**Background**

Many small kitchens have no room for an electric food processor, and a salad spinner, chopper and whisk fill a cupboard. We want one manual food processor: a see-through jug with a hand crank on its lid and exchangeable tools that spin salad dry, chop and whisk. It should also separate eggs. The maker is a housewares moulder.

**Goals**

- Hold at least 1.1 litres up to the pouring edge.
- At 100 crank turns a minute, throw water off the outermost salad with at least 10 times gravity.
- Need no more than 20 N of steady push on the crank when the food resists the tool with 0.25 N m.
- Let the user add ingredients and pour off liquid with the lid on.
- Keep back a yolk of up to 20 ml while the white runs into the jug.
- Let the crank come off by hand for storage, but not when the empty product is lifted by it.

**Constraints**

- Volume: 100,000 a year.
- Stored with one tool inside, it must fit a shelf space 240 mm long, 185 mm wide and 250 mm high.
- Mass with all tools: at most 700 g, since one hand lifts and pours.
- If a tool jams, a 50 N shove on the crank's grip must break nothing.
- The lid must stay shut during cranking in either direction, jams included.
- With the lid on, a finger 80 mm long must not reach a blade through any opening.
- Everything that touches food must be of food-contact grade. The product is washed by hand at up to 60 °C. Water must stay out of the drive, and any lubricant must stay out of the food.
- The maker's moulds can have slides that move in from outside, but no lifters for undercuts on the inside.

The designer's answer:

**What the hand and the salad ask for**

I start with the spinner, because it sets the speed. In a 185 mm wide product the salad can sit about 60 mm from the axis. Ten times gravity there needs √(98.1 / 0.060) = 40 rad/s, or 386 rpm. A tool turned directly by the crank makes 100 rpm, so I need at least 3.9 to 1, and more for a slower hand. I settle on 4.4.

Speed costs force. With 0.25 N m on the tool, the crank needs 0.25 × 4.39 = 1.1 N m. A 60 mm throw would take 18 N before any friction. I choose 77 mm, which takes 14 N. The 50 N shove then puts 3.85 N m on the crank and 0.88 N m on the jammed tool.

**Folding the ratio into the lid**

One gear pair would be simplest. For 4.4 to 1, a 17-tooth pinion needs a 75-tooth wheel. Even at module 1 that wheel reaches 84.5 mm from the jug's axis, and with a wall and a rim outside it the lid takes up practically the whole 185 mm. Two pairs of module 1.25 do it in less: 41 teeth drive 17, and a 40-tooth wheel on the same pinion drives 22. The gears reach 73.6 mm from the axis and the lid is 165 mm across. The tool turns the same way as the crank.

A crank on the jug's centre looks natural, but its shaft would end above the tool's spindle and have no bearing in the lid's floor. I put it 47 mm off centre, where it runs from floor to dome, with bearings about 45 mm apart to resist the tilt of a hand pushing 75 mm higher up. Turned inward, the knob also stands over the lid. The feed chute goes on the other side. The crank still sweeps over part of it, so the user parks the arm before adding food.

All three gears are acetal, which slides well and moulds to shape. In a jam the first mesh carries 3850 / 25.6 = 150 N. With 10 mm faces and a form factor of about 0.36, that is 150 / (10 × 1.25 × 0.36) = 33 MPa at the tooth root. The crank shaft is worse off: at the foot of its grooves, bending and twist together give about 40 MPa on the 10.6 mm core. Acetal yields at about 65 MPa.

**A jug that pours with its lid on**

Glass is clear and washes well, but the bowl has about 58,000 mm² of wall and floor. At 4 mm thick that is 580 g, before a handle, lid or tools. I use clear SAN with a 2.2 mm wall. The handle is an open section with a 3 mm web, because a solid bar would sink and cool slowly. With a width of 18 mm and a height of 8.5 mm, its lower bar would see about 55 MPa in a jam, against about 70 MPa for SAN. SAN snaps and leaves sharp edges, so a margin of 1.3 is too thin. I make the handle 23 mm wide and that bar 10 mm high. Sideways its section modulus grows from 303 to 495 mm³, upright it gains at least as much, and the stress comes down to 55 × 303 / 495 = 34 MPa.

The spout's lip is at a height of about 82 mm and the lid's underside at 84 mm, so liquid runs out under the lid. Through the same opening a finger would reach the top blade after about 63 mm, so two upright bars stand in the spout, with gaps of about 7 mm. They run down to the spout's foot, which lets the core pull straight up. That spout also decides the lock. A thread round the rim would be interrupted by it. Lugs on the outside could be made with slides, but the lid's skirt would then have to come down where the spout stands out. So the skirt goes inside, and four lugs point inward. Without lifters the mould cannot free their undersides. I mould them as pads on the step in the wall, and a disc cutter mills the room beneath. A cutting step is unusual at 100,000 a year, and I accept it.

The lid locks with a clockwise twist of up to 25°, the way the crank is meant to turn, so work drives it against its end stops. Four spring fingers click behind the lugs.

**A gearbox over food**

The lid is two ABS mouldings, a floor and a dome. Screws would need wells that collect food or water. I weld the dome's rim and the chute's end to the floor by ultrasound, so the gearbox is shut for life and cannot be repaired. Two bought twin-lip seals close the shafts: 12 x 18 x 3 mm, flush with the food side, and 14 x 20 x 3 mm under the crank. The grease is food grade as well.

The crank is ABS, hollow and ribbed underneath. Six keys carry its torque, and they click over a bought 8 x 2 mm O-ring on the shaft. The keys' 0.25 mm notches for it are undercuts too, and without lifters they must be stripped off the core. Whether ABS stands that has to be worked out with the moulder before the mould is cut. The fluted knob turns freely on a shank, held by a cap and one stainless ST2.9 x 9.5 screw.

**Tools that drop into line**

A tool hung from the lid alone would swing at its lower end. Each tool therefore stands on a hollow post in the jug, 11 mm thick at its root, and takes a 10 mm hexagon from above. The hexagon's corners and the socket's flats end in points, so they turn each other into line as the lid comes down.

The basket and the whisk are polypropylene mouldings. The basket's wall leans 4°, so the core can form all 72 slots in a straight pull. The chopper has three stamped blades of 420 stainless steel, hardened and ground, with a polypropylene column moulded round their roots. The blades sit at three heights, the lowest 3.8 mm above the jug's floor. Upright ribs in the jug slow the circling food. The polypropylene egg separator hangs in the chute.

**Putting it together**

The input gear and spindle go into the floor's bearings, then the compound gear, then grease. The dome is lowered on and welded, the seals are pressed in, and the O-ring is rolled into its groove. With the lid upside down, the basket goes on the spindle and the jug is twisted on over it. The crank, already fitted with knob, cap and screw, is pushed on. The separator goes in the chute, and the chopper and whisk are packed alongside.

**Where it stands against the brief**

Two changes that I call for below are not in the model yet: the lid has no thumb catch, and the whisk's vanes are still 2.4 mm thick.

- Shelf space: met, at 213 x 165 x 225 mm with the crank turned inward.
- Mass: met, at about 500 g from volumes and densities.
- Capacity: met. π × 73.3² × 75 mm³ is about 1.25 litres below the lip, without the spout's own volume.
- Spinning: met. At 439 rpm the basket's narrowest part, 60 mm in radius, gives 13 times gravity. Leaves within 46 mm of the axis get less than ten.
- Push on the crank: 14 N before friction, and about 17 N if the drive is 85% efficient. Seal drag is to be tested.
- Adding and pouring with the lid on: met, through the chute and the spout.
- Yolk: the cup holds about 23 ml, which is enough. How well its 3 mm slots part the white from the yolk is to be tested.
- Crank: I estimate that it pulls off at 20 N, or 10 N when soapy, against a product weight of 5 N. To be tested.
- Jam at 50 N: the gears and shaft hold on paper. I estimate about 34 MPa in the handle's lower bar, against about 70 MPa for SAN, so this is to be tested. The whisk's vanes come close to polypropylene's yield and may stay bent, so before release they must be made thicker, until a sum at their rows of holes leaves a clear margin. There is no slip clutch, and a 100 N shove would overload the drive.
- Lid stays shut: met clockwise, where a jam's 5.3 N m puts about 17 N on each of the four end stops, or about 9 MPa on ABS that yields at about 40 MPa; missed backward. Forcing a jammed tool backward puts about 5.3 N m on a lid that a hand opens with about 2 N m. Ordinary backward work, at up to about 1.8 N m with friction, comes close to that, so whether the lid creeps open is to be tested. Before release the lid must therefore get a thumb catch that blocks the backward twist in all four positions in which the lid goes on, at the price of another moving part. Its spring, its release and a place clear of the spout and the handle have to be worked out.
- Finger guard: met. The chute's mouth is 102 mm above the top blade. At the spout the bars' gaps of about 7 mm stop any finger long enough to reach the 63 mm to that blade. The bars slow the pour and make the spout harder to wash, since they reach out to its wall: only the middle gap leads to the lip, and the outer two end blind, where food can lodge. So both are to be tried with liquid and food.
- Washing at 60 °C and food contact: the plastics keep their shape at that heat and are ordered in food-contact grades, as are the seals and the blades' steel. The tightness of welds and seals is to be tested.

design.py (build123d, millimetres) builds the pieces and their assembly, and ends with product, the parts list, where each made piece names the folder of its shop programs. Its other words: bodies: what moves as one, the first standing still; joins: how the copies of a body hold; joints: a tree, each at 0 in the pose drawn; holds_by: the pair that keeps a setting, or hand, or load; stops: copies that meet at the end of a range; couples: gears, screws, belts and cables; followers: pushed along until they touch; order: each copy with the way it comes from, and how far; show: about six seconds of the product at work; beside: lies by the product; limbs: a latch, tab or flap that bends as part of its piece; carries: the load of its use; yearly: how many are made in a year; spec: the ratings, loads, sizes and flows of such a product; turn: leaves its place by turning.

FILE: design.py
"""Hand-crank food processor: a geared lid turns a basket, a chopper or a whisk in a clear jug."""
from functools import cache
from math import acos, atan2, cos, degrees, pi, radians, sin, sqrt, tan

from build123d import *


# Each piece is built on its own axis, with its heights counted from the table.
WALL, RIB, DRAFT, PLAY, FLOAT = 2.2, 1.6, 0.6, 0.3, 0.4
VESTIGE_ROOM, POCKET_W = 0.8, 6  # a gate's vestige stands 0.5 high at most, and lies in a pocket of the next piece
CUT = Mode.SUBTRACT

# Jug
FOOT_R, BASE_Z, BASE_R, BASE_ROUND = 66, 5, 74, 9
BODY_R, STEP_Z, COLLAR_R, RIM_Z = 77, 81, 81, 92
JUG_RIB_R, JUG_RIBS = 1.8, 8
SPOUT_X, SPOUT_LIP = 64, (103, 82)
SPOUT = [(9, 72, 11, 8), (17, 81.5, 15, 7.5), (27, 86.5, 16.5, 7), (44, 88.5, 17, 7), (62, 90, 17.5, 6.5), (74, 93.5, 18.5, 5),
         (82, 102, 19.5, 3.5), (94, 118, 20, 2.5)]  # height, tip, half width, radius at the tip
BAR_X, BAR_Y, BAR_T, BAR_Z = (78, 110), 4.2, 3, (12, 83)  # two bars keep fingers out of the spout; they start within its wall, so that the core pulls straight
HANDLE_W, HANDLE_FLANGE, HANDLE_WEB = 23, 2.8, 3
HANDLE_FLARE = [(-85, HANDLE_W / 2, 25), (-64, 20)]  # from above: the flanges widen into the wall
HANDLE = [(-66, 89), (-101, 87.5, 12), (-108.5, 58, 140), (-112, 7, 17), (-66, 7)]
HANDLE_EYE = [(-60, 79.5), (-97, 79.5, 7), (-93.5, 52, 50), (-99, 17, 8), (-60, 17)]
LUGS, LUG_AT, LUG_ARC, LUG_R, LUG_Z, LUG_H = 4, 45, 14, 76.4, 86.7, 2.4
LUG_SLOT_R, LUG_SLOT_Z = 78.55, 83.5  # the shop's moulds have no lifters, so the room under each lug is milled
POST_D, POST_Z = 11, 50
GATE_X, GATE_D, GATE_H, SPRUE_D = -10, 5, 1, 3  # a pad under the base, from which the sprue is drilled off

# Lid
FLOOR_Z, FLOOR_T, SKIRT_R, SKIRT_T = 84, 2, 78.5, 2.7
FLANGE_R, FLANGE_Z, BEAD_Z = 82.5, 93.6, 95
TRACK_R, TWIST, FUNNEL, LEDGE_Z, RECESS_X, SLIT = 76, 25, 2, LUG_Z - PLAY, 70, 1.5
FINGER_ROOT, FINGER_NIB, FINGER_TIP, CLICK, CLICK_ANGLE, LEAD_IN = 6, -11.3, -15, 1.6, 45, 0.5
ARROW = [(82, 5), (78.9, 5), (80.4, -5)]
DOME_R, DOME_Z = 78, 126.5
DOME = [(76.7, 104), (70, 114.5), (52, 122)]  # radius, height
SCOOP, SCOOP_R, SCOOP_AT = [(30, 125.3), (70, 117.7)], 139, (171, -77)  # the shallow field in front: its floor, and its bevelled edge's radius and centre
CRANK_X, BOSS_R, BOSS_TOP_R, BOSS_Z = 47, 23, 13, 143
BOSS_SHOULDER_Z, BOSS_ROUND, ROOT_Z = 133, 24, 108
FEED_X, FEED_TURN, FEED_R, FEED_Z = -38, 4, 22.7, 132.5
FEED_SIDE, FEED_CORNER_Y, FEED_FRONT = 10, -34, -39.5
FEED_WALL, FEED_DRAFT = 2, 3
WELD_GAP, WELD_RIDGE, COLLAR_H = 0.2, 0.4, 4  # dome and chute are welded to the floor by ultrasound
SPINDLE_SEAL, NECK_SEAL = (12, 18, 3), (14, 20, 3)  # rotary shaft seals: shaft, seat and height

# Gears, 4.4 turns of the tool to one of the crank; teeth, journals and seals run in food-grade grease
MODULE, PRESSURE, THINNING, FACE, WEB = 1.25, 20, 0.04, 10, 2.5
INPUT_T, PINION_T, WHEEL_T, SPINDLE_T, SHIFT = 41, 17, 40, 22, 0.25
LOW_Z, HIGH_Z, INPUT_WEB_Z, STUB_Z = 88, 99, 92, 113
JOURNAL_D, SHAFT_D, NECK_Z = 12, 17, 128
SPLINE_D, SPLINE_Z, SHAFT_Z, GROOVES, GROOVE_D, SPLINE_CORE_D = 13, 152, 179, 6, 2.4, 5.2
GRIP_RING, GRIP_RING_Z, GRIP_SEAT_H, NOTCH = (8, 2), 173, 2.6, 0.25  # O-ring that clicks into notches in the crank's keys
HEX_AF, HEX_Z, NOSE_Z, GABLE = 10, (67, 83), 65, 60

# Crank and knob
THROW, HUB_D, HUB_R, HUB_Z, ARM_Z, ARM_WALL = 77, 24.1, 12.5, 143.5, 164, 2.4
ARM = [(HUB_R, 182.3), (12.2, 182.5), (11.5, 183.6), (10.7, 186.2), (10, 189.2), (9.6, 191), (9.5, 191.3)]  # half width and top, hub to tip
ARM_UNDER = [(4, ARM_Z), (14, 166), (30, 171), (45, 176.5), (61, 179.5), (77, 180.5), (90, 180.7)]
ARM_RIBS = [(11, 0), (23, -10.5), (38, 9.7), (53, -9), (67, 8.5)]
SEAT_D, KNOB_Z, KNOB_R, SHOULDER_R, SHOULDER_Z, KNOB_TOP = 13, 195.5, 16.3, 18.6, 219, 224.5
FLUTES, FLUTE_R, FLUTE_ROOT, CAP_D, SEAM_Z, SEAM = 6, 12, 15.8, 13, 217, 0.5
SHANK_D, SHANK_Z, KNOB_BORE_R = 10, 216.5, 14.2
CAP_Z, CAP_SEAT_Z, CAP_STEM_D, CAP_AF, CAP_POCKET_W = 215, 222.5, 7, 6, 2.4
SCREW_D, SCREW_HEAD, SCREW_L, PILOT_D = 2.9, (5.5, 2.4), 9.5, 2.3  # ISO 7049 ST2.9

# Egg separator
CUP_R, CUP_WALL, BRIM_T, BRIM_OVER = 18.8, 1.5, 2, 0.8
CUP_DEPTH, CUP_LEAN, CUP_ROUND = 28, 8, 13  # holds a yolk with room to spare
CUP_SLOTS, CUP_SLOT_W, CUP_SLOT_R, CUP_SLOT_TOP = 8, 3, 5, 8  # from near the middle to so far under the brim
TAB = [(-14, -34), (0, -66, 7.5), (14, -34)]
TAB_SIDE = [(40, 0, 0), (FEED_FRONT - 1.5, 0, 6), (-53, -6, 8), (-75, -9, 0)]  # y, droop, radius
EYE_Y, EYE_D = -45.5, 7.5
GRIP_W, GRIP_TAPER, GRIP_DEPTH, RIDGES, RIDGE_Y, RIDGE_PITCH = 21, 3.5, 0.5, 5, -24.5, 3.2

# Tools
COLUMN_D, COLUMN_Z = 17, (9, 82)
BASKET_R, BASKET_Z, BASKET_WALL, BAND_Z = (62, 67), (13, 81), 1.7, 72
SLOTS, SLOT_W, SLOT_Z = 72, 2, 19.5
DRAIN_RADII, DRAIN_W, SPOKES = (21, 29, 37, 45, 53), 2.5, 8
BLADE = [(-9, 10, 1), (9, 10, 1), (9, 44, 45), (-9, 67, 0.8)]
BLADE_Z, BLADE_T = (11, 20, 29), 1  # 100 or more under the chute's mouth
BEVEL, BEVEL_Z = 18, -0.05  # the bevel runs out through the underside, and leaves a sharp edge
BLADE_HOLES, BLADE_HOLE_D = [(-4, 15), (2, 15)], 3.2
PAD, PAD_COVER = [(-4, 4), (4, 4), (12, 9.5, 4), (12, 22, 4), (-12, 22, 4), (-12, 9.5, 4)], 1.7
VANE_R, VANE_T, VANE_Z, VANE_HOLE_D, VANE_PITCH = 62, 2.4, (48, 72), 8, 15
WHISK_Y, CHOPPER_Y = 97, 143  # the two spare tools stand behind the jug

FLOOR_TOP = FLOOR_Z + FLOOR_T
FIRST, SECOND = MODULE * (INPUT_T + PINION_T) / 2, MODULE * (WHEEL_T + SPINDLE_T) / 2  # centre distances
COMPOUND_ANGLE = degrees(acos((CRANK_X**2 + SECOND**2 - FIRST**2) / (2 * CRANK_X * SECOND)))


def polar(r, angle):
    return r * cos(radians(angle)), r * sin(radians(angle))


def lean(height, angle=DRAFT):
    return height * tan(radians(angle))


COMPOUND = polar(SECOND, COMPOUND_ANGLE)
FEED_PLACE = Location((FEED_X, 0, 0), FEED_TURN)
BLADE_STEP = 360 / len(BLADE_Z)
BLADE_PLACES = [Location((0, 0, z), k * BLADE_STEP) for k, z in enumerate(BLADE_Z)]
SPINDLE_D = SPINDLE_SEAL[0] + 2 * lean(HIGH_Z - FLOOR_Z)  # both journals are drafted, and have their seal's size under its lips
NECK_D = NECK_SEAL[0] + 2 * lean(BOSS_Z - NECK_Z)


def outline(*corners):
    """A face through corners (x, y), or (x, y, radius) where they are rounded."""
    with BuildSketch() as face:
        with BuildLine():
            FilletPolyline([c[:2] for c in corners], radius=[sum(c[2:]) for c in corners], close=True)
        make_face()
    return face.sketch


def oblong(length, width):
    with BuildSketch() as face:
        SlotOverall(length, width)
    return face.sketch


def turn(*corners, mode=Mode.ADD):
    """Revolves corners (radius, height) about the piece's axis."""
    return revolve(Plane.XZ * outline(*corners), Axis.Z, mode=mode)


def peg(d, root, tip, draft=DRAFT, mode=Mode.ADD):
    """A round boss or hole of diameter d at the height root, drafted toward the height tip."""
    with Locations(Location((0, 0, root), (180 * (tip < root), 0, 0))):
        Cone(d / 2, d / 2 - lean(abs(tip - root), draft), abs(tip - root), align=(Align.CENTER, Align.CENTER, Align.MIN), mode=mode)


def prism(sketch, root, tip, draft=DRAFT, mode=Mode.ADD):
    """The same for any outline."""
    solid = extrude([f if f.normal_at().Z > 0 else -f for f in sketch.faces()], abs(tip - root), taper=draft, mode=Mode.PRIVATE)
    add(Pos(0, 0, root) * (solid if tip > root else solid.mirror(Plane.XY)), mode=mode)


def blend(part, z, radius):
    """Rounds the inside corners that run all round at the height z."""
    fillet([e for e in part.edges().filter_by_position(Axis.Z, z, z) if e.is_closed and e.is_interior], radius)


def sector(r0, r1, z0, z1, start, arc):
    with BuildPart() as ring:
        revolve(Plane.XZ.rotated((0, 0, start)) * outline((r0, z0), (r1, z0), (r1, z1), (r0, z1)), Axis.Z, arc)
    return ring.part


def jug_body(inset):
    """Bowl and spout, so far inside the jug's skin."""
    with BuildPart() as body:
        turn((0, BASE_Z + inset), (BASE_R - inset, BASE_Z + inset, BASE_ROUND - inset), (BODY_R - inset, STEP_Z + inset),
             (COLLAR_R - 0.2 - inset, STEP_Z + 0.2 + inset, 1 - inset / 4), (COLLAR_R + 0.1 - inset, RIM_Z + 4), (0, RIM_Z + 4))
        for (z, tip, half, radius), below, above in zip(SPOUT, SPOUT[:1] + SPOUT, SPOUT[1:] + SPOUT[-1:]):
            across, up = polar(inset, degrees(atan2(above[1] - below[1], above[0] - below[0])))
            reach, half = (tip - across - SPOUT_X) * 4 / 3, half - 1.1 * inset
            nose = sqrt(8 / 3 * reach * (radius - 0.7 * across)) - half  # round low down, pointed at the lip
            with BuildSketch(Plane.XY.offset(z + up)):
                with BuildLine():
                    side = Bezier((SPOUT_X, -half), (SPOUT_X + reach, -nose), (SPOUT_X + reach, nose), (SPOUT_X, half))
                    Line(side @ 1, side @ 0)
                make_face()
        loft()
    return body.part


def above_rim():
    """The rim is level, and falls toward the spout's lip."""
    x, z = SPOUT_LIP
    with BuildPart() as above:
        face = outline((-150, RIM_Z), (COLLAR_R + 3, RIM_Z, 10), (x + 2, z - 1), (150, z - 1), (150, 150), (-150, 150))
        extrude(Plane.XZ * face, 120, both=True)
    return above.part


def jug_handle():
    plan, root = [(-120, HANDLE_W / 2), *HANDLE_FLARE], HANDLE_FLARE[-1][1]
    with BuildPart() as handle:
        loop = outline(*HANDLE) - outline(*HANDLE_EYE)
        for side in (1, -1):
            prism(loop, 0, side * root, 1)
        extrude(Plane.XZ * outline(*plan, *[(x, -y, *r) for x, y, *r in plan[::-1]]), RIM_Z, dir=(0, 1, 0), mode=Mode.INTERSECT)
        fillet(handle.edges().filter_by(lambda e: min(abs(v.Z) for v in e.vertices()) > HANDLE_W / 2 - 0.1 and e.center().X < HANDLE[0][0] - 1), 0.8)
        channel = offset(loop, -HANDLE_FLANGE, mode=Mode.PRIVATE)
        for side in (1, -1):
            prism(channel, side * root, side * HANDLE_WEB / 2, 1, CUT)
    return Plane.XZ * handle.part


@cache
def make_jug(slotted=True):
    floor = BASE_Z + WALL
    with BuildPart() as lug:  # moulded as a pad on the step, so that the wall stays closed
        face = outline((LUG_R - 0.05, STEP_Z + 1), (COLLAR_R, STEP_Z + 1), (COLLAR_R, LUG_Z + LUG_H), (LUG_R + 0.05, LUG_Z + LUG_H))
        revolve(Plane.XZ.rotated((0, 0, -LUG_ARC / 2)) * face, Axis.Z, LUG_ARC)
        fillet(lug.edges().group_by(Axis.Z)[-1].filter_by(GeomType.LINE), 1.5)
        if slotted:
            turn((0, LUG_SLOT_Z), (LUG_SLOT_R, LUG_SLOT_Z), (LUG_SLOT_R, LUG_Z), (0, LUG_Z), mode=CUT)
    with BuildPart() as room:
        add(jug_body(WALL))
        for z, r in ((BASE_Z, BASE_R), (STEP_Z + WALL + 1, BODY_R)):
            with BuildSketch(Plane.XY.offset(z)), Locations((r - WALL, 0)):
                Circle(JUG_RIB_R)
        rib = loft(mode=Mode.PRIVATE) & Box(200, 200, 2 * (STEP_Z + WALL), mode=Mode.PRIVATE)
        with PolarLocations(0, JUG_RIBS - 1, 360 / JUG_RIBS, 360 - 360 / JUG_RIBS):
            add(rib, mode=CUT)
        turn((0, BASE_Z), (POST_D / 2 + lean(WALL, 1), BASE_Z), (POST_D / 2 - lean(POST_Z - floor, 1), POST_Z, 3), (0, POST_Z), mode=CUT)
        with PolarLocations(0, LUGS, LUG_AT):
            add(lug.part, mode=CUT)
        with Locations((0, BAR_Y), (0, -BAR_Y)):
            prism(outline((BAR_X[0], -BAR_T / 2), (BAR_X[1], -BAR_T / 2), (BAR_X[1], BAR_T / 2), (BAR_X[0], BAR_T / 2)), *BAR_Z, mode=CUT)
    with BuildPart() as jug:
        add(jug_body(0))
        add(jug_handle())
        turn((FOOT_R - WALL + 0.2, 0), (FOOT_R, 0), (FOOT_R + 0.1, BASE_Z + 1), (FOOT_R - WALL, BASE_Z + 1))
        add(room.part, mode=CUT)
        add(above_rim(), mode=CUT)
        with Locations((GATE_X, 0)):
            peg(GATE_D, BASE_Z, BASE_Z - GATE_H)
            peg(SPRUE_D + 0.3, BASE_Z - GATE_H, BASE_Z - 0.1, 59, CUT)
        peg(POST_D - 2 * WALL + 0.2, BASE_Z, POST_Z - WALL, 1, CUT)
        blend(jug, floor, 1.5)
    return jug.part


def feed_outline(grow=0.0):
    """The feed chute's mouth: round at the back, narrower in front."""
    y = FEED_CORNER_Y
    with BuildSketch() as mouth:
        with BuildLine():
            back = CenterArc((0, 0), FEED_R, -FEED_SIDE, 180 + 2 * FEED_SIDE)
            side = [IntersectingLine(back @ end, (back % end) * (2 * end - 1), Edge.make_line((-50, y), (50, y))) for end in (0, 1)]
            ThreePointArc(side[0] @ 1, (0, FEED_FRONT), side[1] @ 1)
        make_face()
        fillet(mouth.vertices().sort_by(Axis.Y)[:2], 7)
        if grow:
            offset(amount=grow)
    return mouth.sketch


def chute(grow, z):
    """The chute's outside at a height within the lid."""
    return FEED_PLACE * feed_outline(grow - lean(FEED_Z - z, FEED_DRAFT))


def seal_seat(seal, z):
    """The seat of a rotary shaft seal, upward from the height z; it grips, so it has no draft."""
    with Locations((0, 0, z)):
        Cylinder(seal[1] / 2, seal[2], align=(Align.CENTER, Align.CENTER, Align.MIN), mode=CUT)


def finger_side():
    """A spring finger: its bevelled tip starts under the lug and leads it over the nib, which clicks behind the lug's end."""
    nib, low = LUG_Z + CLICK, LEDGE_Z - PLAY
    return outline((FINGER_ROOT, FLOOR_Z), (FINGER_ROOT, LEDGE_Z), (FINGER_NIB + (nib - low) / lean(1, CLICK_ANGLE), low), (FINGER_NIB, nib, 0.5),
                   (FINGER_TIP + 2 * LEAD_IN, LUG_Z + LEAD_IN), (FINGER_TIP, LUG_Z - LEAD_IN), (FINGER_TIP, FLOOR_Z + 1.7), (FINGER_NIB, FLOOR_Z + 1.2, 10))


def track():
    """The room for a lug in the skirt: open downward from the finger's tip to a funnel, and closed by a ledge where the lug locks."""
    first, last = -LUG_ARC / 2 - TWIST, LUG_ARC / 2
    with BuildPart() as room:
        add(sector(TRACK_R, FLANGE_R, LEDGE_Z, RIM_Z, first, last - first))
        add(sector(TRACK_R, FLANGE_R, FLOOR_Z, LEDGE_Z, first, -first))
        funnel = Plane.YZ.offset(TRACK_R) * outline((0, FLOOR_Z), (-FUNNEL, FLOOR_Z), (0, FLOOR_Z + FUNNEL))
        add(extrude(funnel, FLANGE_R - TRACK_R, dir=(1, 0, 0), mode=Mode.PRIVATE), rotation=(0, 0, first))
    return room.part


@cache
def make_lid_floor():
    inner, (_, seal_d, seal_h) = SKIRT_R - SKIRT_T, SPINDLE_SEAL
    y0, y1 = FINGER_TIP - SLIT, FINGER_ROOT
    with BuildPart() as finger:
        extrude(Plane.YZ.offset(RECESS_X + SLIT) * finger_side(), SKIRT_R, dir=(1, 0, 0))
        Cylinder(SKIRT_R - 0.2, 2 * RIM_Z, mode=Mode.INTERSECT)
    with BuildPart() as floor:
        turn((0, FLOOR_Z), (SKIRT_R - 0.15, FLOOR_Z), (SKIRT_R, RIM_Z), (FLANGE_R, RIM_Z), (FLANGE_R - 0.1, BEAD_Z, 1.6), (DOME_R + WELD_GAP + 0.1, BEAD_Z, 0.6),
             (DOME_R + WELD_GAP, FLANGE_Z), (inner, FLANGE_Z), (inner - 0.2, FLOOR_TOP, 1), (0, FLOOR_TOP))
        with PolarLocations(0, LUGS):  # the skirt steps in behind each track and finger; elsewhere it rides on the lugs
            r, x, end = TRACK_R - FLOOR_T, RECESS_X - FLOOR_T, -LUG_ARC / 2 - TWIST
            prism(outline(*[polar(inner + 2, a) for a in (end - 4, end / 2, 0, LUG_ARC)], (r - 1, y1 + FLOOR_T, 1), (x, y1 + FLOOR_T, 2), (x, y0 - FLOOR_T, 2),
                          (*polar(r, end / 2.1), 1), (*polar(r, end / 1.35), 30), (*polar(r, end - 0.6), 2)), FLOOR_TOP, FLANGE_Z)
            add(track(), mode=CUT)
            prism(outline((RECESS_X, y0), (FLANGE_R, y0 - 0.5), (FLANGE_R, y1), (RECESS_X, y1)), FLOOR_Z, RIM_Z - FLOAT, 1, CUT)
            add(finger.part)
        with Locations(Rot(0, 0, 360 / LUGS - TWIST)):  # an arrow over one entry shows the way to lock and to crank
            prism(outline(*ARROW), FLANGE_Z, BEAD_Z + 0.5)
        with Locations(Rot(0, 0, -LUG_AT)):
            # A collar guides the chute's end onto the rim of the feed hole
            prism(chute(WELD_GAP + RIB + 0.4, FLOOR_TOP), FLOOR_TOP, FLOOR_TOP + COLLAR_H)
            prism(chute(WELD_GAP + lean(COLLAR_H, 10), FLOOR_TOP), FLOOR_TOP + COLLAR_H, FLOOR_TOP, 10, CUT)
            prism(chute(-FEED_WALL, FLOOR_TOP), FLOOR_Z, FLOOR_TOP, 0, CUT)
            # A pocket inside the bead, at the back, takes the dome's gate
            prism(Pos(0, DOME_R) * oblong(POCKET_W, 2 * VESTIGE_ROOM), FLANGE_Z, BEAD_Z + 0.5, -DRAFT, CUT)
            # Two ridges, drawn as moulded, melt into the welds under the chute's end and the dome's rim
            seam = Location((0, 0, FLOOR_TOP), -LUG_AT) * chute(-FEED_WALL / 2, FLOOR_TOP).face().outer_wire()
            ridge = outline((-WELD_RIDGE, 0), (WELD_RIDGE, 0), (0, WELD_RIDGE))
            sweep(Plane(seam @ 0, x_dir=(seam % 0).cross(Vector(0, 0, -1)), z_dir=seam % 0) * ridge, seam)
            revolve(Plane.XZ * Pos(DOME_R - WALL / 2, FLANGE_Z) * ridge, Axis.Z)
            # Spindle bearing, behind a seal that lies flush with the food side
            peg(seal_d + 2 * FLOOR_T, FLOOR_TOP, FLOOR_Z + seal_h + FLOOR_T)
            peg(SPINDLE_D + PLAY + 2 * WALL, FLOOR_TOP, HIGH_Z)
            peg(SPINDLE_D + PLAY, HIGH_Z, FLOOR_Z, mode=CUT)
            seal_seat(SPINDLE_SEAL, FLOOR_Z)
            with Locations((CRANK_X, 0)):  # input shaft's socket
                peg(SHAFT_D + PLAY + 2 * RIB, FLOOR_TOP, INPUT_WEB_Z)
                peg(SHAFT_D + PLAY, INPUT_WEB_Z, FLOOR_TOP, mode=CUT)
            with Locations(COMPOUND):  # compound gear's pin
                peg(JOURNAL_D, FLOOR_TOP, HIGH_Z)
                peg(JOURNAL_D - 2 * RIB - 0.4, HIGH_Z, FLOOR_TOP, mode=CUT)
        blend(floor, FLOOR_TOP, 0.6)
    return floor.part


def dome_body(inset):
    """Crown and crank boss, so far inside the dome's skin."""
    with BuildPart() as boss:
        turn((0, ROOT_Z), (BOSS_R - inset, ROOT_Z), (BOSS_R - 0.6 - inset, BOSS_SHOULDER_Z - inset / 2, BOSS_ROUND - inset),
             (BOSS_TOP_R + 0.5 - inset / 2, BOSS_Z - inset, 2), (0, BOSS_Z - inset))
    with BuildPart() as scoop:
        turn(*[(r, z - inset) for r, z in SCOOP], (SCOOP[1][0], DOME_Z + 1), (SCOOP[0][0], DOME_Z + 1))
        with Locations(polar(*SCOOP_AT)):
            peg(2 * (SCOOP_R + sqrt(2) * inset), DOME_Z + 1, ROOT_Z, 45, Mode.INTERSECT)
    with BuildPart() as body:
        with BuildSketch(Plane.XZ):
            with BuildLine():
                skin = Spline((DOME_R, FLANGE_Z), *DOME, (0, DOME_Z), tangents=[(-0.04, 1), (-1, 0)], tangent_scalars=(1, 1), mode=Mode.PRIVATE)
                points = [skin @ (k / 8) + (skin % (k / 8)).rotate(Axis.Z, 90) * inset for k in range(9)]
                points[0].Y = FLANGE_Z
                Spline(points, tangents=[skin % 0, skin % 1], tangent_scalars=(1, 1))
                Polyline(points[-1], (0, FLANGE_Z), points[0])
            make_face()
        revolve(axis=Axis.Z)
        with Locations((CRANK_X, 0)):
            add(boss.part)
        fillet(body.edges(Select.NEW), 1.2 + inset)
        add(scoop.part, mode=CUT)
    return body.part

@cache
def make_dome():
    with BuildPart() as inner:
        with Locations(Rot(0, 0, COMPOUND_ANGLE)):  # a rib ties the two upper bearings together
            x0, x1 = JOURNAL_D / 2 + 1, DOME_R - 16
            prism(outline((x0, -0.7), (x1, -0.7), (x1, 0.7), (x0, 0.7)), DOME_Z, HIGH_Z + FACE + 1.5)
        with Locations((0, 0), COMPOUND):  # upper bearings
            peg(JOURNAL_D + PLAY + 2 * RIB + 0.6, DOME_Z, HIGH_Z + WEB + FLOAT)
            peg(JOURNAL_D + PLAY, HIGH_Z + WEB + FLOAT, DOME_Z, mode=CUT)
        with Locations((CRANK_X, 0)):  # the input shaft's sleeve, under its seal
            peg(NECK_SEAL[1] + 2 * RIB + 0.4, BOSS_Z, BOSS_Z - NECK_SEAL[2] - FLOOR_T)
            peg(NECK_D + PLAY + 4.2, BOSS_Z, NECK_Z + FLOAT)
    with BuildPart() as room:
        add(dome_body(WALL))
        add(inner.part, mode=CUT)
    with BuildPart() as dome:
        add(dome_body(0))
        prism(FEED_PLACE * feed_outline(lean(FEED_Z - ROOT_Z, 1)), ROOT_Z, FEED_Z, 1)
        fillet(dome.edges(Select.NEW), 1)
        add(room.part, mode=CUT)
        prism(chute(0, FEED_Z - 2), FEED_Z - 2, FLOOR_TOP, FEED_DRAFT)
        prism(chute(-FEED_WALL, FEED_Z), FEED_Z, FLOOR_TOP, FEED_DRAFT, CUT)
        with Locations((CRANK_X, 0)):
            peg(NECK_D + PLAY, NECK_Z, BOSS_Z, mode=CUT)
            seal_seat(NECK_SEAL, BOSS_Z - NECK_SEAL[2])
    return dome.part


def teeth(count, shift=0.0):
    """An involute wheel with rounded roots, one tooth on +x."""
    pitch = MODULE * count / 2

    def flank(height, side):
        r = pitch + (height + shift) * MODULE
        angles = radians(PRESSURE), acos(min(1, pitch * cos(radians(PRESSURE)) / r))
        thickness = MODULE * (pi / 2 + 2 * lean(shift, PRESSURE)) - THINNING
        half = thickness / (2 * pitch) + tan(angles[0]) - angles[0] - tan(angles[1]) + angles[1]
        return Vector(polar(r, side * degrees(half)))

    step = 360 / count
    with BuildLine() as tooth:
        for side in (-1, 1):
            ThreePointArc(flank(-1, side), flank(-0.5, side), flank(-0.2, side))
            ThreePointArc(flank(-0.2, side), flank(0.4, side), flank(1, side))
        Line(flank(1, -1), flank(1, 1))
        ThreePointArc(flank(-1, 1), polar(pitch + (shift - 1.3) * MODULE, step / 2), flank(-1, -1).rotate(Axis.Z, step))
    return Face(Wire([e.rotate(Axis.Z, k * step) for k in range(count) for e in tooth.edges()]))


def inside_rim(count):
    return MODULE * (count - 2.6) - 2 * 2.6


def spline_section(d):
    with BuildSketch() as section:
        Circle(d / 2)
        with PolarLocations(SPLINE_D / 2, GROOVES):
            Circle((GROOVE_D + SPLINE_D - d) / 2, mode=CUT)
    return section.sketch


def hexagon(across_flats):
    with BuildSketch() as section:
        RegularPolygon(across_flats / 2, 6, major_radius=False)
    return section.sketch


def gables(mouth, way):
    """Six wedges that point the ends of a hexagon's corners or flats, so that spindle and tool turn each other into line; way: 1 up, -1 down."""
    half = lean(HEX_AF / 2 + PLAY, 30)
    wedge = extrude(Plane.YZ.offset(1) * outline((-half, mouth), (half, mouth), (0, mouth + way * lean(half, GABLE))), HEX_AF, dir=(1, 0, 0), mode=Mode.PRIVATE)
    with BuildPart() as wedges, PolarLocations(0, 6):
        add(wedge)
    return wedges.part


@cache
def make_input_gear():
    with BuildPart() as gear:
        prism(teeth(INPUT_T, -SHIFT), LOW_Z, LOW_Z + FACE)
        peg(inside_rim(INPUT_T), LOW_Z, INPUT_WEB_Z, mode=CUT)
        peg(inside_rim(INPUT_T), LOW_Z + FACE, INPUT_WEB_Z + WEB, mode=CUT)
        peg(SHAFT_D, INPUT_WEB_Z, FLOOR_TOP + FLOAT)
        peg(SHAFT_D, INPUT_WEB_Z, NECK_Z)
        peg(NECK_D, NECK_Z, SPLINE_Z)
        prism(spline_section(SPLINE_D), SPLINE_Z, SHAFT_Z)
        r, top = GRIP_RING[0] / 2, GRIP_RING_Z + GRIP_SEAT_H
        turn((r, GRIP_RING_Z), (SHAFT_D, GRIP_RING_Z), (SHAFT_D, top), (r, top), mode=CUT)
        turn((SPLINE_D / 2 - 1, SHAFT_Z), (SPLINE_D / 2, SHAFT_Z - 2), (SPLINE_D / 2, SHAFT_Z), mode=CUT)  # lead-in for the seal and the crank
        peg(SHAFT_D - 2 * WEB, FLOOR_TOP + FLOAT, NECK_Z - WEB, mode=CUT)
        peg(NECK_D - 2 * WEB, NECK_Z - WEB, SPLINE_Z - WEB, mode=CUT)
        peg(SPLINE_CORE_D, SPLINE_Z - WEB, SHAFT_Z - WEB, mode=CUT)
        blend(gear, INPUT_WEB_Z + WEB, 1)
    return gear.part


@cache
def make_compound_gear():
    with BuildPart() as gear:
        prism(teeth(PINION_T, SHIFT), HIGH_Z, LOW_Z - 0.5)
        prism(teeth(WHEEL_T), HIGH_Z, HIGH_Z + FACE)
        peg(inside_rim(WHEEL_T), HIGH_Z + FACE, HIGH_Z + WEB, mode=CUT)
        peg(JOURNAL_D, HIGH_Z + WEB, STUB_Z)
        chamfer(gear.edges().sort_by(Axis.Z)[-1], 0.6)
        peg(JOURNAL_D + PLAY, LOW_Z - 0.5, HIGH_Z, mode=CUT)
        peg(JOURNAL_D - 2 * WALL, HIGH_Z, STUB_Z - WALL, mode=CUT)
        blend(gear, HIGH_Z + WEB, 0.6)
    return gear.part


@cache
def make_spindle():
    with BuildPart() as spindle:
        prism(teeth(SPINDLE_T), HIGH_Z + FACE, HIGH_Z)
        peg(inside_rim(SPINDLE_T), HIGH_Z + FACE, HIGH_Z + WEB, mode=CUT)
        peg(JOURNAL_D, HIGH_Z + WEB, STUB_Z)
        chamfer(spindle.edges().sort_by(Axis.Z)[-1], 0.6)
        peg(SPINDLE_D, HIGH_Z, HEX_Z[1] - 1)
        chamfer(spindle.edges().sort_by(Axis.Z)[0], 1.2)
        prism(hexagon(HEX_AF), HEX_Z[1] + 1, HEX_Z[0])
        add(gables(HEX_Z[0], 1), rotation=(0, 0, 30), mode=CUT)
        peg(HEX_AF - PLAY, HEX_Z[1], NOSE_Z)
        chamfer(spindle.edges().sort_by(Axis.Z)[0], 1.5)
        peg(JOURNAL_D - 2 * WALL, STUB_Z, HEX_Z[1] + WALL, mode=CUT)
        peg(HEX_AF - 2 * WALL, HEX_Z[1] + WALL, NOSE_Z + WALL, mode=CUT)
        blend(spindle, HIGH_Z + WEB, 0.6)
    return spindle.part


def hub_skin(mode):
    peg(HUB_D, HUB_Z, KNOB_Z, -1, mode)


def under_arm():
    """All that lies under the arm's swept lower edge."""
    with BuildPart() as under:
        with BuildSketch(Plane.XZ):
            with BuildLine():
                edge = Spline(ARM_UNDER)
                Polyline(edge @ 1, (ARM_UNDER[-1][0], HUB_Z), (ARM_UNDER[0][0], HUB_Z), edge @ 0)
            make_face()
        extrude(amount=2 * HUB_R, both=True)
        hub_skin(CUT)
    return under.part


def arm_body(inset):
    """The arm with its round ends and a flat underside, so far inside its skin."""
    with BuildPart() as body:
        sections = []
        for k, (half, top) in enumerate(ARM):
            low, high, r = half - inset, half - inset - lean(top - ARM_Z, 1), half - inset - 2
            face = outline((-low, ARM_Z), (low, ARM_Z), (high, top - inset, r), (-high, top - inset, r))
            sections.append(Plane.YZ.offset(THROW * k / (len(ARM) - 1)) * face.face())
        loft(sections)
        for end, x, keep in ((sections[0], 0, Keep.TOP), (sections[-1], THROW, Keep.BOTTOM)):
            revolve(end.split(Plane.ZX, keep), Axis((x, 0, 0), (0, 0, 1)), 180)
    return body.part


def cap_stem(grow):
    """The cap's stem has two flats, so that its gate lies over the pocket whichever way it goes in."""
    with BuildSketch() as section:
        Circle((CAP_STEM_D + grow) / 2)
        Rectangle(SHANK_D, CAP_AF + grow, mode=Mode.INTERSECT)
    return section.sketch


@cache
def make_crank():
    bore = HUB_R - ARM_WALL - 0.2
    with BuildPart() as hub_wall:
        hub_skin(Mode.ADD)
        peg(2 * bore + 2 * lean(ARM_Z - HUB_Z, 1), HUB_Z, KNOB_Z, 1, CUT)
    with BuildPart() as room:  # hollow underneath, with zigzag ribs, and a sleeve that is tied to the hub's wall
        add(arm_body(ARM_WALL))
        peg(2 * bore + 2, ARM_Z, HUB_Z)
        add(hub_wall.part, rotation=(0, 0, 90), mode=CUT)
        peg(SPLINE_D + PLAY + 2 * RIB, SPLINE_Z, KNOB_Z, -DRAFT, CUT)
        with BuildSketch(mode=Mode.PRIVATE) as ties, PolarLocations(bore - 1, 2, 90):
            Rectangle(4, RIB + 0.6)
        prism(ties.sketch, KNOB_Z, SPLINE_Z, mode=CUT)
        for a, b in zip(ARM_RIBS, ARM_RIBS[1:]):
            with BuildSketch(mode=Mode.PRIVATE) as rib:
                SlotArc(Edge.make_line(a, b), RIB + 0.3)
            prism(rib.sketch, KNOB_Z, ARM_Z - 1, mode=CUT)
    with BuildPart() as crank:
        add(arm_body(0))
        peg(HUB_D, HUB_Z, ARM_Z, -1)
        with Locations((THROW, 0)):
            peg(SEAT_D, ARM[-1][1] - 4, KNOB_Z)
        fillet(crank.edges(Select.NEW), 1)
        add(under_arm(), mode=CUT)
        add(room.part, mode=CUT)
        prism(spline_section(SPLINE_D + PLAY), SPLINE_Z, SHAFT_Z, mode=CUT)
        peg(POCKET_W, SHAFT_Z, SHAFT_Z + VESTIGE_ROOM, 30, CUT)  # takes the input gear's gate; the shaft seats round it
        # The keys have ramps that lead the grip ring in, and notches into which it clicks
        peg(SPLINE_D, SPLINE_Z, SPLINE_Z + 4, 20, CUT)
        z = GRIP_RING_Z + GRIP_SEAT_H / 2
        r = (SPLINE_D - GROOVE_D + PLAY) / 2 - lean(z - 1 - SPLINE_Z) + NOTCH
        turn((0, z - 1.5), (r - 2 * NOTCH, z - 1.5), (r, z - 0.7), (r, z + 0.7), (r - 2 * NOTCH, z + 1.5), (0, z + 1.5), mode=CUT)
        with Locations((THROW, 0)):
            peg(SHANK_D, KNOB_Z, SHANK_Z, 1)
            # The cap's seat, a pocket across it for the cap's gate, and the screw's way in
            prism(cap_stem(PLAY), SHANK_Z, CAP_Z, mode=CUT)
            prism(oblong(CAP_STEM_D, CAP_POCKET_W), CAP_Z, CAP_Z - VESTIGE_ROOM, mode=CUT)
            peg(SCREW_HEAD[0] + 1.2, ARM_UNDER[-1][1], CAP_Z - FLOOR_T, mode=CUT)
            peg(SCREW_D + PLAY, CAP_Z - FLOOR_T, CAP_Z, mode=CUT)
    return crank.part


@cache
def make_knob():
    seat = CAP_SEAT_Z - FLOAT
    with BuildPart() as knob:
        turn((0, KNOB_Z), (KNOB_R, KNOB_Z, 0.6), (SHOULDER_R, SHOULDER_Z + 0.5, 1.5), (CAP_D / 2 + 3, KNOB_TOP, 10), (0, KNOB_TOP))
        with PolarLocations(FLUTE_ROOT + FLUTE_R, FLUTES, 30):
            peg(2 * FLUTE_R, KNOB_Z, KNOB_TOP, mode=CUT)
        fillet(knob.edges(Select.NEW).filter_by(lambda e: e.center().Z > KNOB_Z + 0.01), 0.5)
        r = SHOULDER_R - SEAM  # the crown is set in, which leaves a seam under the shoulder
        turn((r, SEAM_Z), (SHOULDER_R + 1, SEAM_Z), (SHOULDER_R + 1, KNOB_TOP), (r - 5, KNOB_TOP), (r - 0.05, SHOULDER_Z + 0.3, 2), mode=CUT)
        # Cored from below, round a sleeve
        turn((SHANK_D / 2 + 2, KNOB_Z), (KNOB_BORE_R, KNOB_Z), (KNOB_BORE_R - 0.3, SHOULDER_Z + 0.3, 1), (CAP_D / 2 + 1.9, KNOB_TOP - 2.6, 0.6),
             (CAP_D / 2 + 1.7, seat - 1.5), (SHANK_D / 2 + 2.2, seat - 3), mode=CUT)
        peg(SHANK_D + PLAY, KNOB_Z, seat, 1, CUT)
        peg(CAP_D + PLAY, KNOB_TOP, seat, mode=CUT)
    return knob.part


@cache
def make_knob_cap():
    r = CAP_D / 2
    with BuildPart() as cap:
        turn((0, CAP_SEAT_Z), (r, CAP_SEAT_Z), (r - 0.05, KNOB_TOP + 0.2, 0.4), (r / 2, KNOB_TOP + 0.7, 15), (0, KNOB_TOP + 0.7))
        prism(cap_stem(2 * lean(CAP_SEAT_Z - CAP_Z)), CAP_SEAT_Z, CAP_Z)
        peg(PILOT_D, CAP_Z, CAP_Z + SCREW_L - 1, mode=CUT)
    return cap.part


def brim_side(low, high):
    """The separator's brim and drooping tab from the side, between two heights over its underside."""
    with BuildPart() as side:
        face = outline(*[(y, FEED_Z + z + low, r) for y, z, r in TAB_SIDE], *[(y, FEED_Z + z + high, r) for y, z, r in TAB_SIDE[::-1]])
        extrude(Plane.YZ * face, 45, both=True)
    return side.part


def cup_body(wall, top):
    """The cup's hollow, grown by wall, up to the height top."""
    r, low = CUP_R + wall, FEED_Z + BRIM_T - CUP_DEPTH - wall
    with BuildPart() as body:
        turn((0, top), (r - lean(FEED_Z + BRIM_T - top, CUP_LEAN), top), (r - lean(CUP_DEPTH + wall, CUP_LEAN), low, CUP_ROUND + wall), (0, low))
    return body.part


@cache
def make_egg_separator():
    top = FEED_Z + BRIM_T
    with BuildPart() as cup:
        with BuildSketch(Plane.XY.offset(top)) as plan:
            add(feed_outline(BRIM_OVER))
            add(outline(*TAB))
            fillet(plan.vertices().filter_by_position(Axis.Y, FEED_FRONT - BRIM_OVER, FEED_FRONT + 2).sort_by_distance((0, FEED_FRONT, 0))[:2], 7)
            with Locations((0, EYE_Y)):
                Circle(EYE_D / 2, mode=CUT)
        extrude(amount=-CUP_DEPTH)
        add(brim_side(0, BRIM_T), mode=Mode.INTERSECT)
        front = GRIP_W / 2 + lean(FEED_FRONT, GRIP_TAPER)
        prism(outline((-GRIP_W / 2, 0), (-front, FEED_FRONT + 0.5), (front, FEED_FRONT + 0.5), (GRIP_W / 2, 0)), top, top - GRIP_DEPTH, mode=CUT)
        for y in (RIDGE_Y - k * RIDGE_PITCH for k in range(RIDGES)):
            with Locations((0, y, top - GRIP_DEPTH - 0.2)):
                Cylinder(0.8, GRIP_W + 2 * lean(y, GRIP_TAPER) + 0.4, rotation=(0, 90, 0))
        # A lip under the brim keeps the tab to the front
        with BuildSketch(mode=Mode.PRIVATE) as lip:
            add(feed_outline(-FEED_WALL - PLAY))
            add(feed_outline(-FEED_WALL - PLAY - CUP_WALL), mode=CUT)
            split(bisect_by=Plane.XZ.offset(CUP_R + 8))
        prism(lip.sketch, FEED_Z, FEED_Z - 2.5, FEED_DRAFT)
        add(cup_body(CUP_WALL, FEED_Z))
        add(cup_body(0, top), mode=CUT)
        with BuildSketch(mode=Mode.PRIVATE) as slots, PolarLocations(CUP_SLOT_R + CUP_R / 2, CUP_SLOTS):
            SlotOverall(CUP_R, CUP_SLOT_W)
        prism(slots.sketch, top - CUP_DEPTH - CUP_WALL, top - CUP_SLOT_TOP, mode=CUT)
    return cup.part


def column_bores():
    """Every tool stands on the post and takes the spindle's hexagon, in a socket whose flats end in points."""
    foot, top = COLUMN_Z
    peg(POST_D + PLAY, foot, POST_Z, 1, CUT)
    prism(hexagon(HEX_AF + PLAY), top, POST_Z + WALL, mode=CUT)
    with BuildPart(mode=Mode.PRIVATE) as mouth:
        peg((HEX_AF + PLAY) / cos(radians(30)) + PLAY, top, POST_Z)
        add(gables(top, -1), mode=Mode.INTERSECT)
    add(mouth.part, mode=CUT)


def basket_r(z):
    return BASKET_R[0] + (BASKET_R[1] - BASKET_R[0]) * (z - BASKET_Z[0]) / (BASKET_Z[1] - BASKET_Z[0])


@cache
def make_basket():
    (low, top), t = BASKET_Z, BASKET_WALL
    with BuildPart() as basket:
        turn((0, low), (basket_r(low), low, 3), (basket_r(BAND_Z + 3), BAND_Z + 3), (basket_r(BAND_Z + 3) - t + 0.6, BAND_Z + 3), (basket_r(BAND_Z) - t, BAND_Z),
             (basket_r(low + t) - t, low + t, 1.5), (0, low + t))
        slot = outline((-SLOT_W / 2, SLOT_Z), (SLOT_W / 2, SLOT_Z), (SLOT_W / 2 + lean(top - SLOT_Z), top), (-SLOT_W / 2 - lean(top - SLOT_Z), top))
        cutter = extrude(Plane.YZ.offset(BASKET_R[0] - 4) * slot, 12, mode=Mode.PRIVATE)
        with PolarLocations(0, SLOTS):
            add(cutter, mode=CUT)
        turn((basket_r(BAND_Z), BAND_Z), (basket_r(BAND_Z) + t, BAND_Z), (basket_r(top) + t, top), (basket_r(top), top, 0.6))
        with BuildSketch(Plane.XY.offset(low)):
            for r in DRAIN_RADII:
                gap = degrees(2 * DRAIN_W / r) * 0.7
                with PolarLocations(0, SPOKES):
                    SlotArc(Edge.make_circle(r, start_angle=gap, end_angle=360 / SPOKES - gap), DRAIN_W)
        extrude(amount=t, mode=CUT)
        spoke = outline((0, low + 0.5), (0, COLUMN_Z[0] + 0.5), (COLUMN_D, COLUMN_Z[0] + 0.5), (BASKET_R[0] - 4, low - 0.8), (BASKET_R[0] - 3.9, low + 0.5))
        spoke = extrude(Plane.XZ * spoke, 0.6, both=True, mode=Mode.PRIVATE)
        with PolarLocations(0, SPOKES):
            add(spoke)
        r = COLUMN_D / 2
        turn((0, low), (r + 3, low), (r + 3, low + t), (r, low + t, 1.5), (r - lean(COLUMN_Z[1] - low), COLUMN_Z[1]), (0, COLUMN_Z[1]))
        peg(COLUMN_D, low, COLUMN_Z[0])
        column_bores()
    return basket.part


def blade_edge():
    """The cutting edge, drawn on past both its ends."""
    heel, belly, tip = (Vector(c[:2]) for c in BLADE[1:])
    with BuildLine() as edge:
        FilletPolyline(heel - Vector(0, 5), belly, tip + (tip - belly) * 0.2, radius=BLADE[2][2])
    return edge.wire()


@cache
def make_blade():
    with BuildPart() as blade:
        with BuildSketch():
            add(outline(*BLADE))
            with Locations(*BLADE_HOLES):
                Circle(BLADE_HOLE_D / 2, mode=CUT)
        extrude(amount=BLADE_T)
        wedge = outline((1, BEVEL_Z - lean(1, BEVEL)), (1, BEVEL_Z + lean(4, BEVEL)), (-4, BEVEL_Z + lean(4, BEVEL)))
        sweep(Pos(BLADE[1][0], BLADE[1][1] - 5) * (Plane.XZ * wedge), blade_edge(), mode=CUT)
    return blade.part


def chopper_lobe(z):
    """A third of the chopper's column, drafted both ways from the pad that grips the blade at the height z."""
    (foot, top), r = COLUMN_Z, COLUMN_D / 2
    with BuildPart() as lobe:
        face = outline((0, foot), (r - lean(z - foot), foot), (r, z), (r - lean(top - z), top), (0, top))
        revolve(Plane.XZ.rotated((0, 0, 90 - BLADE_STEP / 2)) * face, Axis.Z, BLADE_STEP)
        for tip in (z - PAD_COVER, z + BLADE_T + PAD_COVER):
            prism(outline(*PAD), z, tip, 3)
    return lobe.part


@cache
def make_chopper_column():
    with BuildPart() as column:
        for k, z in enumerate(BLADE_Z):
            add(chopper_lobe(z), rotation=(0, 0, k * BLADE_STEP))
        column_bores()
        with Locations(*BLADE_PLACES):
            add(make_blade(), mode=CUT)
    return column.part


@cache
def make_whisk():
    foot = COLUMN_Z[0]
    with BuildPart() as whisk:
        with BuildSketch(Plane.XZ):
            add(outline((-VANE_R - 6, foot, 4), (VANE_R, foot, 6), (VANE_R, VANE_Z[0], 6), (0, VANE_Z[0]), (0, VANE_Z[1])))
            with Locations((VANE_R / 2 + 4, (foot + VANE_Z[0]) / 2)), GridLocations(VANE_PITCH, VANE_PITCH, 3, 2):
                Circle(VANE_HOLE_D / 2, mode=CUT)
            with Locations(*[(-COLUMN_D - VANE_PITCH * i, foot + VANE_HOLE_D + VANE_PITCH * j) for i in range(3) for j in range(3 - i)]):
                Circle(VANE_HOLE_D / 2, mode=CUT)
        extrude(amount=VANE_T / 2, both=True)
        peg(COLUMN_D, *COLUMN_Z)
        column_bores()
    return whisk.part


def o_ring(bore, cord):
    with BuildPart() as ring:
        Torus((bore + cord) / 2, cord / 2)
    return ring.part


def shaft_seal(shaft, seat, height):
    """A twin-lip seal, its closed back on z = 0."""
    r, out = shaft / 2, seat / 2
    with BuildPart() as seal:
        turn((r - 0.1, 0), (out, 0), (out, height), (out - 1, height), (out - 1, 1.2), (r + 1.2, 1.2), (r + 0.5, height - 0.3), (r - 0.15, height - 0.8), (r + 0.5, 0.8))
    return seal.part


def make_screw():
    r, (head, height) = SCREW_D / 2, SCREW_HEAD
    with BuildPart() as screw:
        turn((0, -SCREW_L), (0.3, -SCREW_L), (r, PILOT_D - SCREW_L), (r, 0), (head / 2, 0), (head / 2, height, 1.2), (0, height))
        with BuildSketch(Plane.XY.offset(height)), PolarLocations(0, 2, 0, 180):
            Rectangle(SCREW_D, 0.7)
        extrude(amount=-1.5, mode=CUT)
    return screw.part


def meshed(angle, driver, follower, toward):
    """The angle of a wheel whose gap takes the driver's tooth."""
    return toward + 180 + 180 / follower - (angle - toward) * driver / follower

def finger_box(angle):
    corners = [Vector(c).rotate(Axis.Z, angle) for c in ((RECESS_X + SLIT / 2, FINGER_TIP - SLIT / 2, FLOOR_Z - 1), (FLANGE_R, FINGER_ROOT - 0.2, LUG_Z + 2 * CLICK))]
    return [list(map(end, *corners)) for end in (min, max)]


COMPOUND_TURN = meshed(0, INPUT_T, PINION_T, degrees(atan2(COMPOUND[1], COMPOUND[0] - CRANK_X)))
SPINDLE_TURN = meshed(COMPOUND_TURN, WHEEL_T, SPINDLE_T, COMPOUND_ANGLE + 180)
KNOB_X = CRANK_X + THROW

if __name__ == "__main__":
    chopper = Location((0, CHOPPER_Y, -COLUMN_Z[0]))
    assembly = Compound(children=[
        Location() * make_jug(),  # Jug-1
        Location((0, 0, 0), SPINDLE_TURN) * make_basket(),  # Basket-1
        Location((0, 0, 0), LUG_AT) * make_lid_floor(),  # Lid floor-1
        Location() * make_dome(),  # Dome-1
        Location((0, 0, FLOOR_Z)) * shaft_seal(*SPINDLE_SEAL),  # Spindle seal-1
        Location((CRANK_X, 0, BOSS_Z), (180, 0, 0)) * shaft_seal(*NECK_SEAL),  # Neck seal-1
        Location((CRANK_X, 0, GRIP_RING_Z + GRIP_SEAT_H / 2)) * o_ring(*GRIP_RING),  # Grip ring-1
        Location((CRANK_X, 0, 0)) * make_input_gear(),  # Input gear-1
        Location((*COMPOUND, 0), COMPOUND_TURN) * make_compound_gear(),  # Compound gear-1
        Location((0, 0, 0), SPINDLE_TURN) * make_spindle(),  # Spindle-1
        Location((CRANK_X, 0, 0)) * make_crank(),  # Crank-1
        Location((KNOB_X, 0, 0)) * make_knob(),  # Knob-1
        Location((KNOB_X, 0, 0)) * make_knob_cap(),  # Knob cap-1
        Location((KNOB_X, 0, CAP_Z - FLOOR_T), (180, 0, 0)) * make_screw(),  # Screw-1
        FEED_PLACE * make_egg_separator(),  # Egg separator-1
        chopper * make_chopper_column(),  # Chopper column-1
        *[chopper * place * make_blade() for place in BLADE_PLACES],  # Blade
        Location((0, WHISK_Y, -COLUMN_Z[0])) * make_whisk(),  # Whisk-1
    ])

CLICKS = {f"click {k + 1}": 360 / LUGS * k for k in range(LUGS)}
UP, DOWN, WINE = [0, 0, 1], [0, 0, -1], "#6b1424 plastic"
BLADES = [f"Blade-{n + 1}" for n in range(len(BLADE_Z))]
product = {
    "name": "Hand-crank food processor",
    "yearly": 100000,
    "pieces": {
        "Jug": {"folder": "jug", "material": "SAN", "finish": "clear"},
        "Basket": {"folder": "basket", "material": "PP", "finish": WINE},
        "Lid floor": {"folder": "lid_floor", "material": "ABS", "finish": "#5c5a68 plastic"},
        "Dome": {"folder": "dome", "material": "ABS", "finish": "white plastic"},
        "Input gear": {"folder": "input_gear", "material": "acetal (POM)", "finish": "white plastic"},
        "Compound gear": {"folder": "compound_gear", "material": "acetal (POM)", "finish": "white plastic"},
        "Spindle": {"folder": "spindle", "material": "acetal (POM)", "finish": "white plastic"},
        "Crank": {"folder": "crank", "material": "ABS", "finish": WINE},
        "Knob": {"folder": "knob", "material": "ABS", "finish": "#941a42 plastic"},
        "Knob cap": {"folder": "knob_cap", "material": "ABS", "finish": WINE},
        "Egg separator": {"folder": "egg_separator", "material": "PP", "finish": WINE},
        "Chopper column": {"folder": "chopper_column", "material": "PP", "finish": "white plastic"},
        "Blade": {"folder": "blade", "material": "stainless steel 420", "finish": "stainless steel"},
        "Whisk": {"folder": "whisk", "material": "PP", "finish": "white plastic"},
        "Spindle seal": {"bought": "rotary shaft seal 12 x 18 x 3, twin lip, no spring, food grade", "material": "rubber NBR", "finish": "black rubber", "grams": 0.9},
        "Neck seal": {"bought": "rotary shaft seal 14 x 20 x 3, twin lip, no spring, food grade", "material": "rubber NBR", "finish": "black rubber", "grams": 1},
        "Grip ring": {"bought": "ORING 8x2", "material": "rubber NBR"},
        "Screw": {"bought": "TAPPING 2.9x9.5", "material": "stainless steel 304", "finish": "stainless steel"},
    },
    "bodies": {
        "jug": ["Jug-1"],
        "lid": ["Lid floor-1", "Dome-1", "Spindle seal-1", "Neck seal-1", "Egg separator-1"],
        "crank": ["Input gear-1", "Grip ring-1", "Crank-1", "Knob cap-1", "Screw-1"],
        "knob": ["Knob-1"],
        "compound": ["Compound gear-1"],
        "tool": ["Spindle-1", "Basket-1"],  # the basket turns on the jug's post, takes the hexagon with play, and lifts out
    },
    "joins": [
        ["Dome-1", "Lid floor-1", "weld"],  # by ultrasound, all round the rim and the chute: the gearbox is shut for life
        ["Spindle seal-1", "Lid floor-1", "press"],
        ["Neck seal-1", "Dome-1", "press"],
        ["Crank-1", "Grip ring-1", "snap"],  # the crank pulls off by hand; the spline carries the torque
        ["Egg separator-1", "Dome-1", "rests"],
        *[["Chopper column-1", blade, "overmould"] for blade in BLADES],
    ],
    "joints": [
        # A bayonet: all four clicks hold it shut, and at the end of the twist the lid lifts off
        {"name": "lid lock", "type": "hinge", "on": "jug", "moves": "lid", "at": [0, 0, RIM_Z], "axis": UP, "range": [0, TWIST], "holds_by": ["click 1", "Jug-1"]},
        {"name": "crank", "type": "hinge", "on": "lid", "moves": "crank", "at": [CRANK_X, 0, NECK_Z], "axis": UP},
        {"name": "knob", "type": "hinge", "on": "crank", "moves": "knob", "at": [KNOB_X, 0, KNOB_Z], "axis": UP},
        {"name": "compound", "type": "hinge", "on": "lid", "moves": "compound", "at": [*COMPOUND, HIGH_Z], "axis": UP},
        {"name": "tool", "type": "hinge", "on": "lid", "moves": "tool", "at": [0, 0, HIGH_Z], "axis": UP},
    ],
    "limbs": [{"name": name, "of": "Lid floor-1", "box": finger_box(angle), "axis": [*polar(1, LUG_AT + angle), 0], "range": [0, 5.5],
               "at": [*Vector(LUG_R, FINGER_ROOT, FLOOR_Z + 1).rotate(Axis.Z, LUG_AT + angle)]} for name, angle in CLICKS.items()],
    "followers": [{"joint": name, "between": [name, "Jug-1"], "toward": -1} for name in CLICKS],
    "stops": [{"joint": "lid lock", "at": at, "between": ["Lid floor-1", "Jug-1"]} for at in (0, TWIST)],
    "couples": [
        {"follows": "compound", "drive": "crank", "ratio": -INPUT_T / PINION_T, "between": ["Compound gear-1", "Input gear-1"]},
        {"follows": "tool", "drive": "compound", "ratio": -WHEEL_T / SPINDLE_T, "between": ["Spindle-1", "Compound gear-1"]},
    ],
    "spec": {
        "size": [None, None, 230],
        "work": [{"drive": "crank", "by": "hand", "out": "tool", "travel": 360 * INPUT_T * WHEEL_T / (PINION_T * SPINDLE_T), "newtons": 250}],  # N mm on the tool
        "loads": [{"joint": "crank", "newtons": 4000 / THROW}],
    },
    "carries": [{"on": ["Basket-1"], "newtons": 5}],
    "beside": ["Chopper column-1", *BLADES, "Whisk-1"],
    "order": [
        {"put": ["Jug-1"]},
        {"group": "lid", "steps": [
            {"put": ["Lid floor-1"]},
            {"put": ["Input gear-1"], "from": UP, "travel": 25},
            {"put": ["Spindle-1"], "from": UP, "travel": 40},
            {"put": ["Compound gear-1"], "from": UP, "travel": 100},
            {"put": ["Dome-1"], "from": UP, "travel": 100},
            {"put": ["Spindle seal-1"], "from": DOWN, "travel": 25},
            {"put": ["Neck seal-1"], "from": UP, "travel": 45},
            {"put": ["Grip ring-1"], "from": UP, "travel": 10},
            {"put": ["Basket-1"], "from": DOWN, "travel": 25},  # at the works the lid lies upside down, and the jug is twisted on over the basket
        ]},
        {"put": ["@lid"], "turn": {"at": [0, 0, RIM_Z], "axis": UP, "angle": TWIST - 3}, "from": UP, "travel": 90},
        {"group": "crank", "steps": [
            {"put": ["Crank-1"]},
            {"put": ["Knob-1"], "from": UP, "travel": 25},
            {"put": ["Knob cap-1"], "from": UP, "travel": 15},
            {"put": ["Screw-1"], "from": DOWN, "travel": 50},
        ]},
        {"put": ["@crank"], "from": UP, "travel": 45},
        {"put": ["Egg separator-1"], "from": UP, "travel": 25},
        # The column is not put on: it is moulded round the blades, which lie in its mould
        {"group": "chopper", "steps": [{"put": BLADES}, {"put": ["Chopper column-1"], "from": UP, "travel": 80}]},
        {"put": ["@chopper"], "from": UP, "travel": 100},
        {"put": ["Whisk-1"], "from": UP, "travel": 100},
    ],
    "show": [{"move": {"crank": -360, "knob": 360}, "seconds": 2.5, "steady": True}, {"move": {"crank": -1080, "knob": 1080}, "seconds": 3.5, "steady": True}],
}
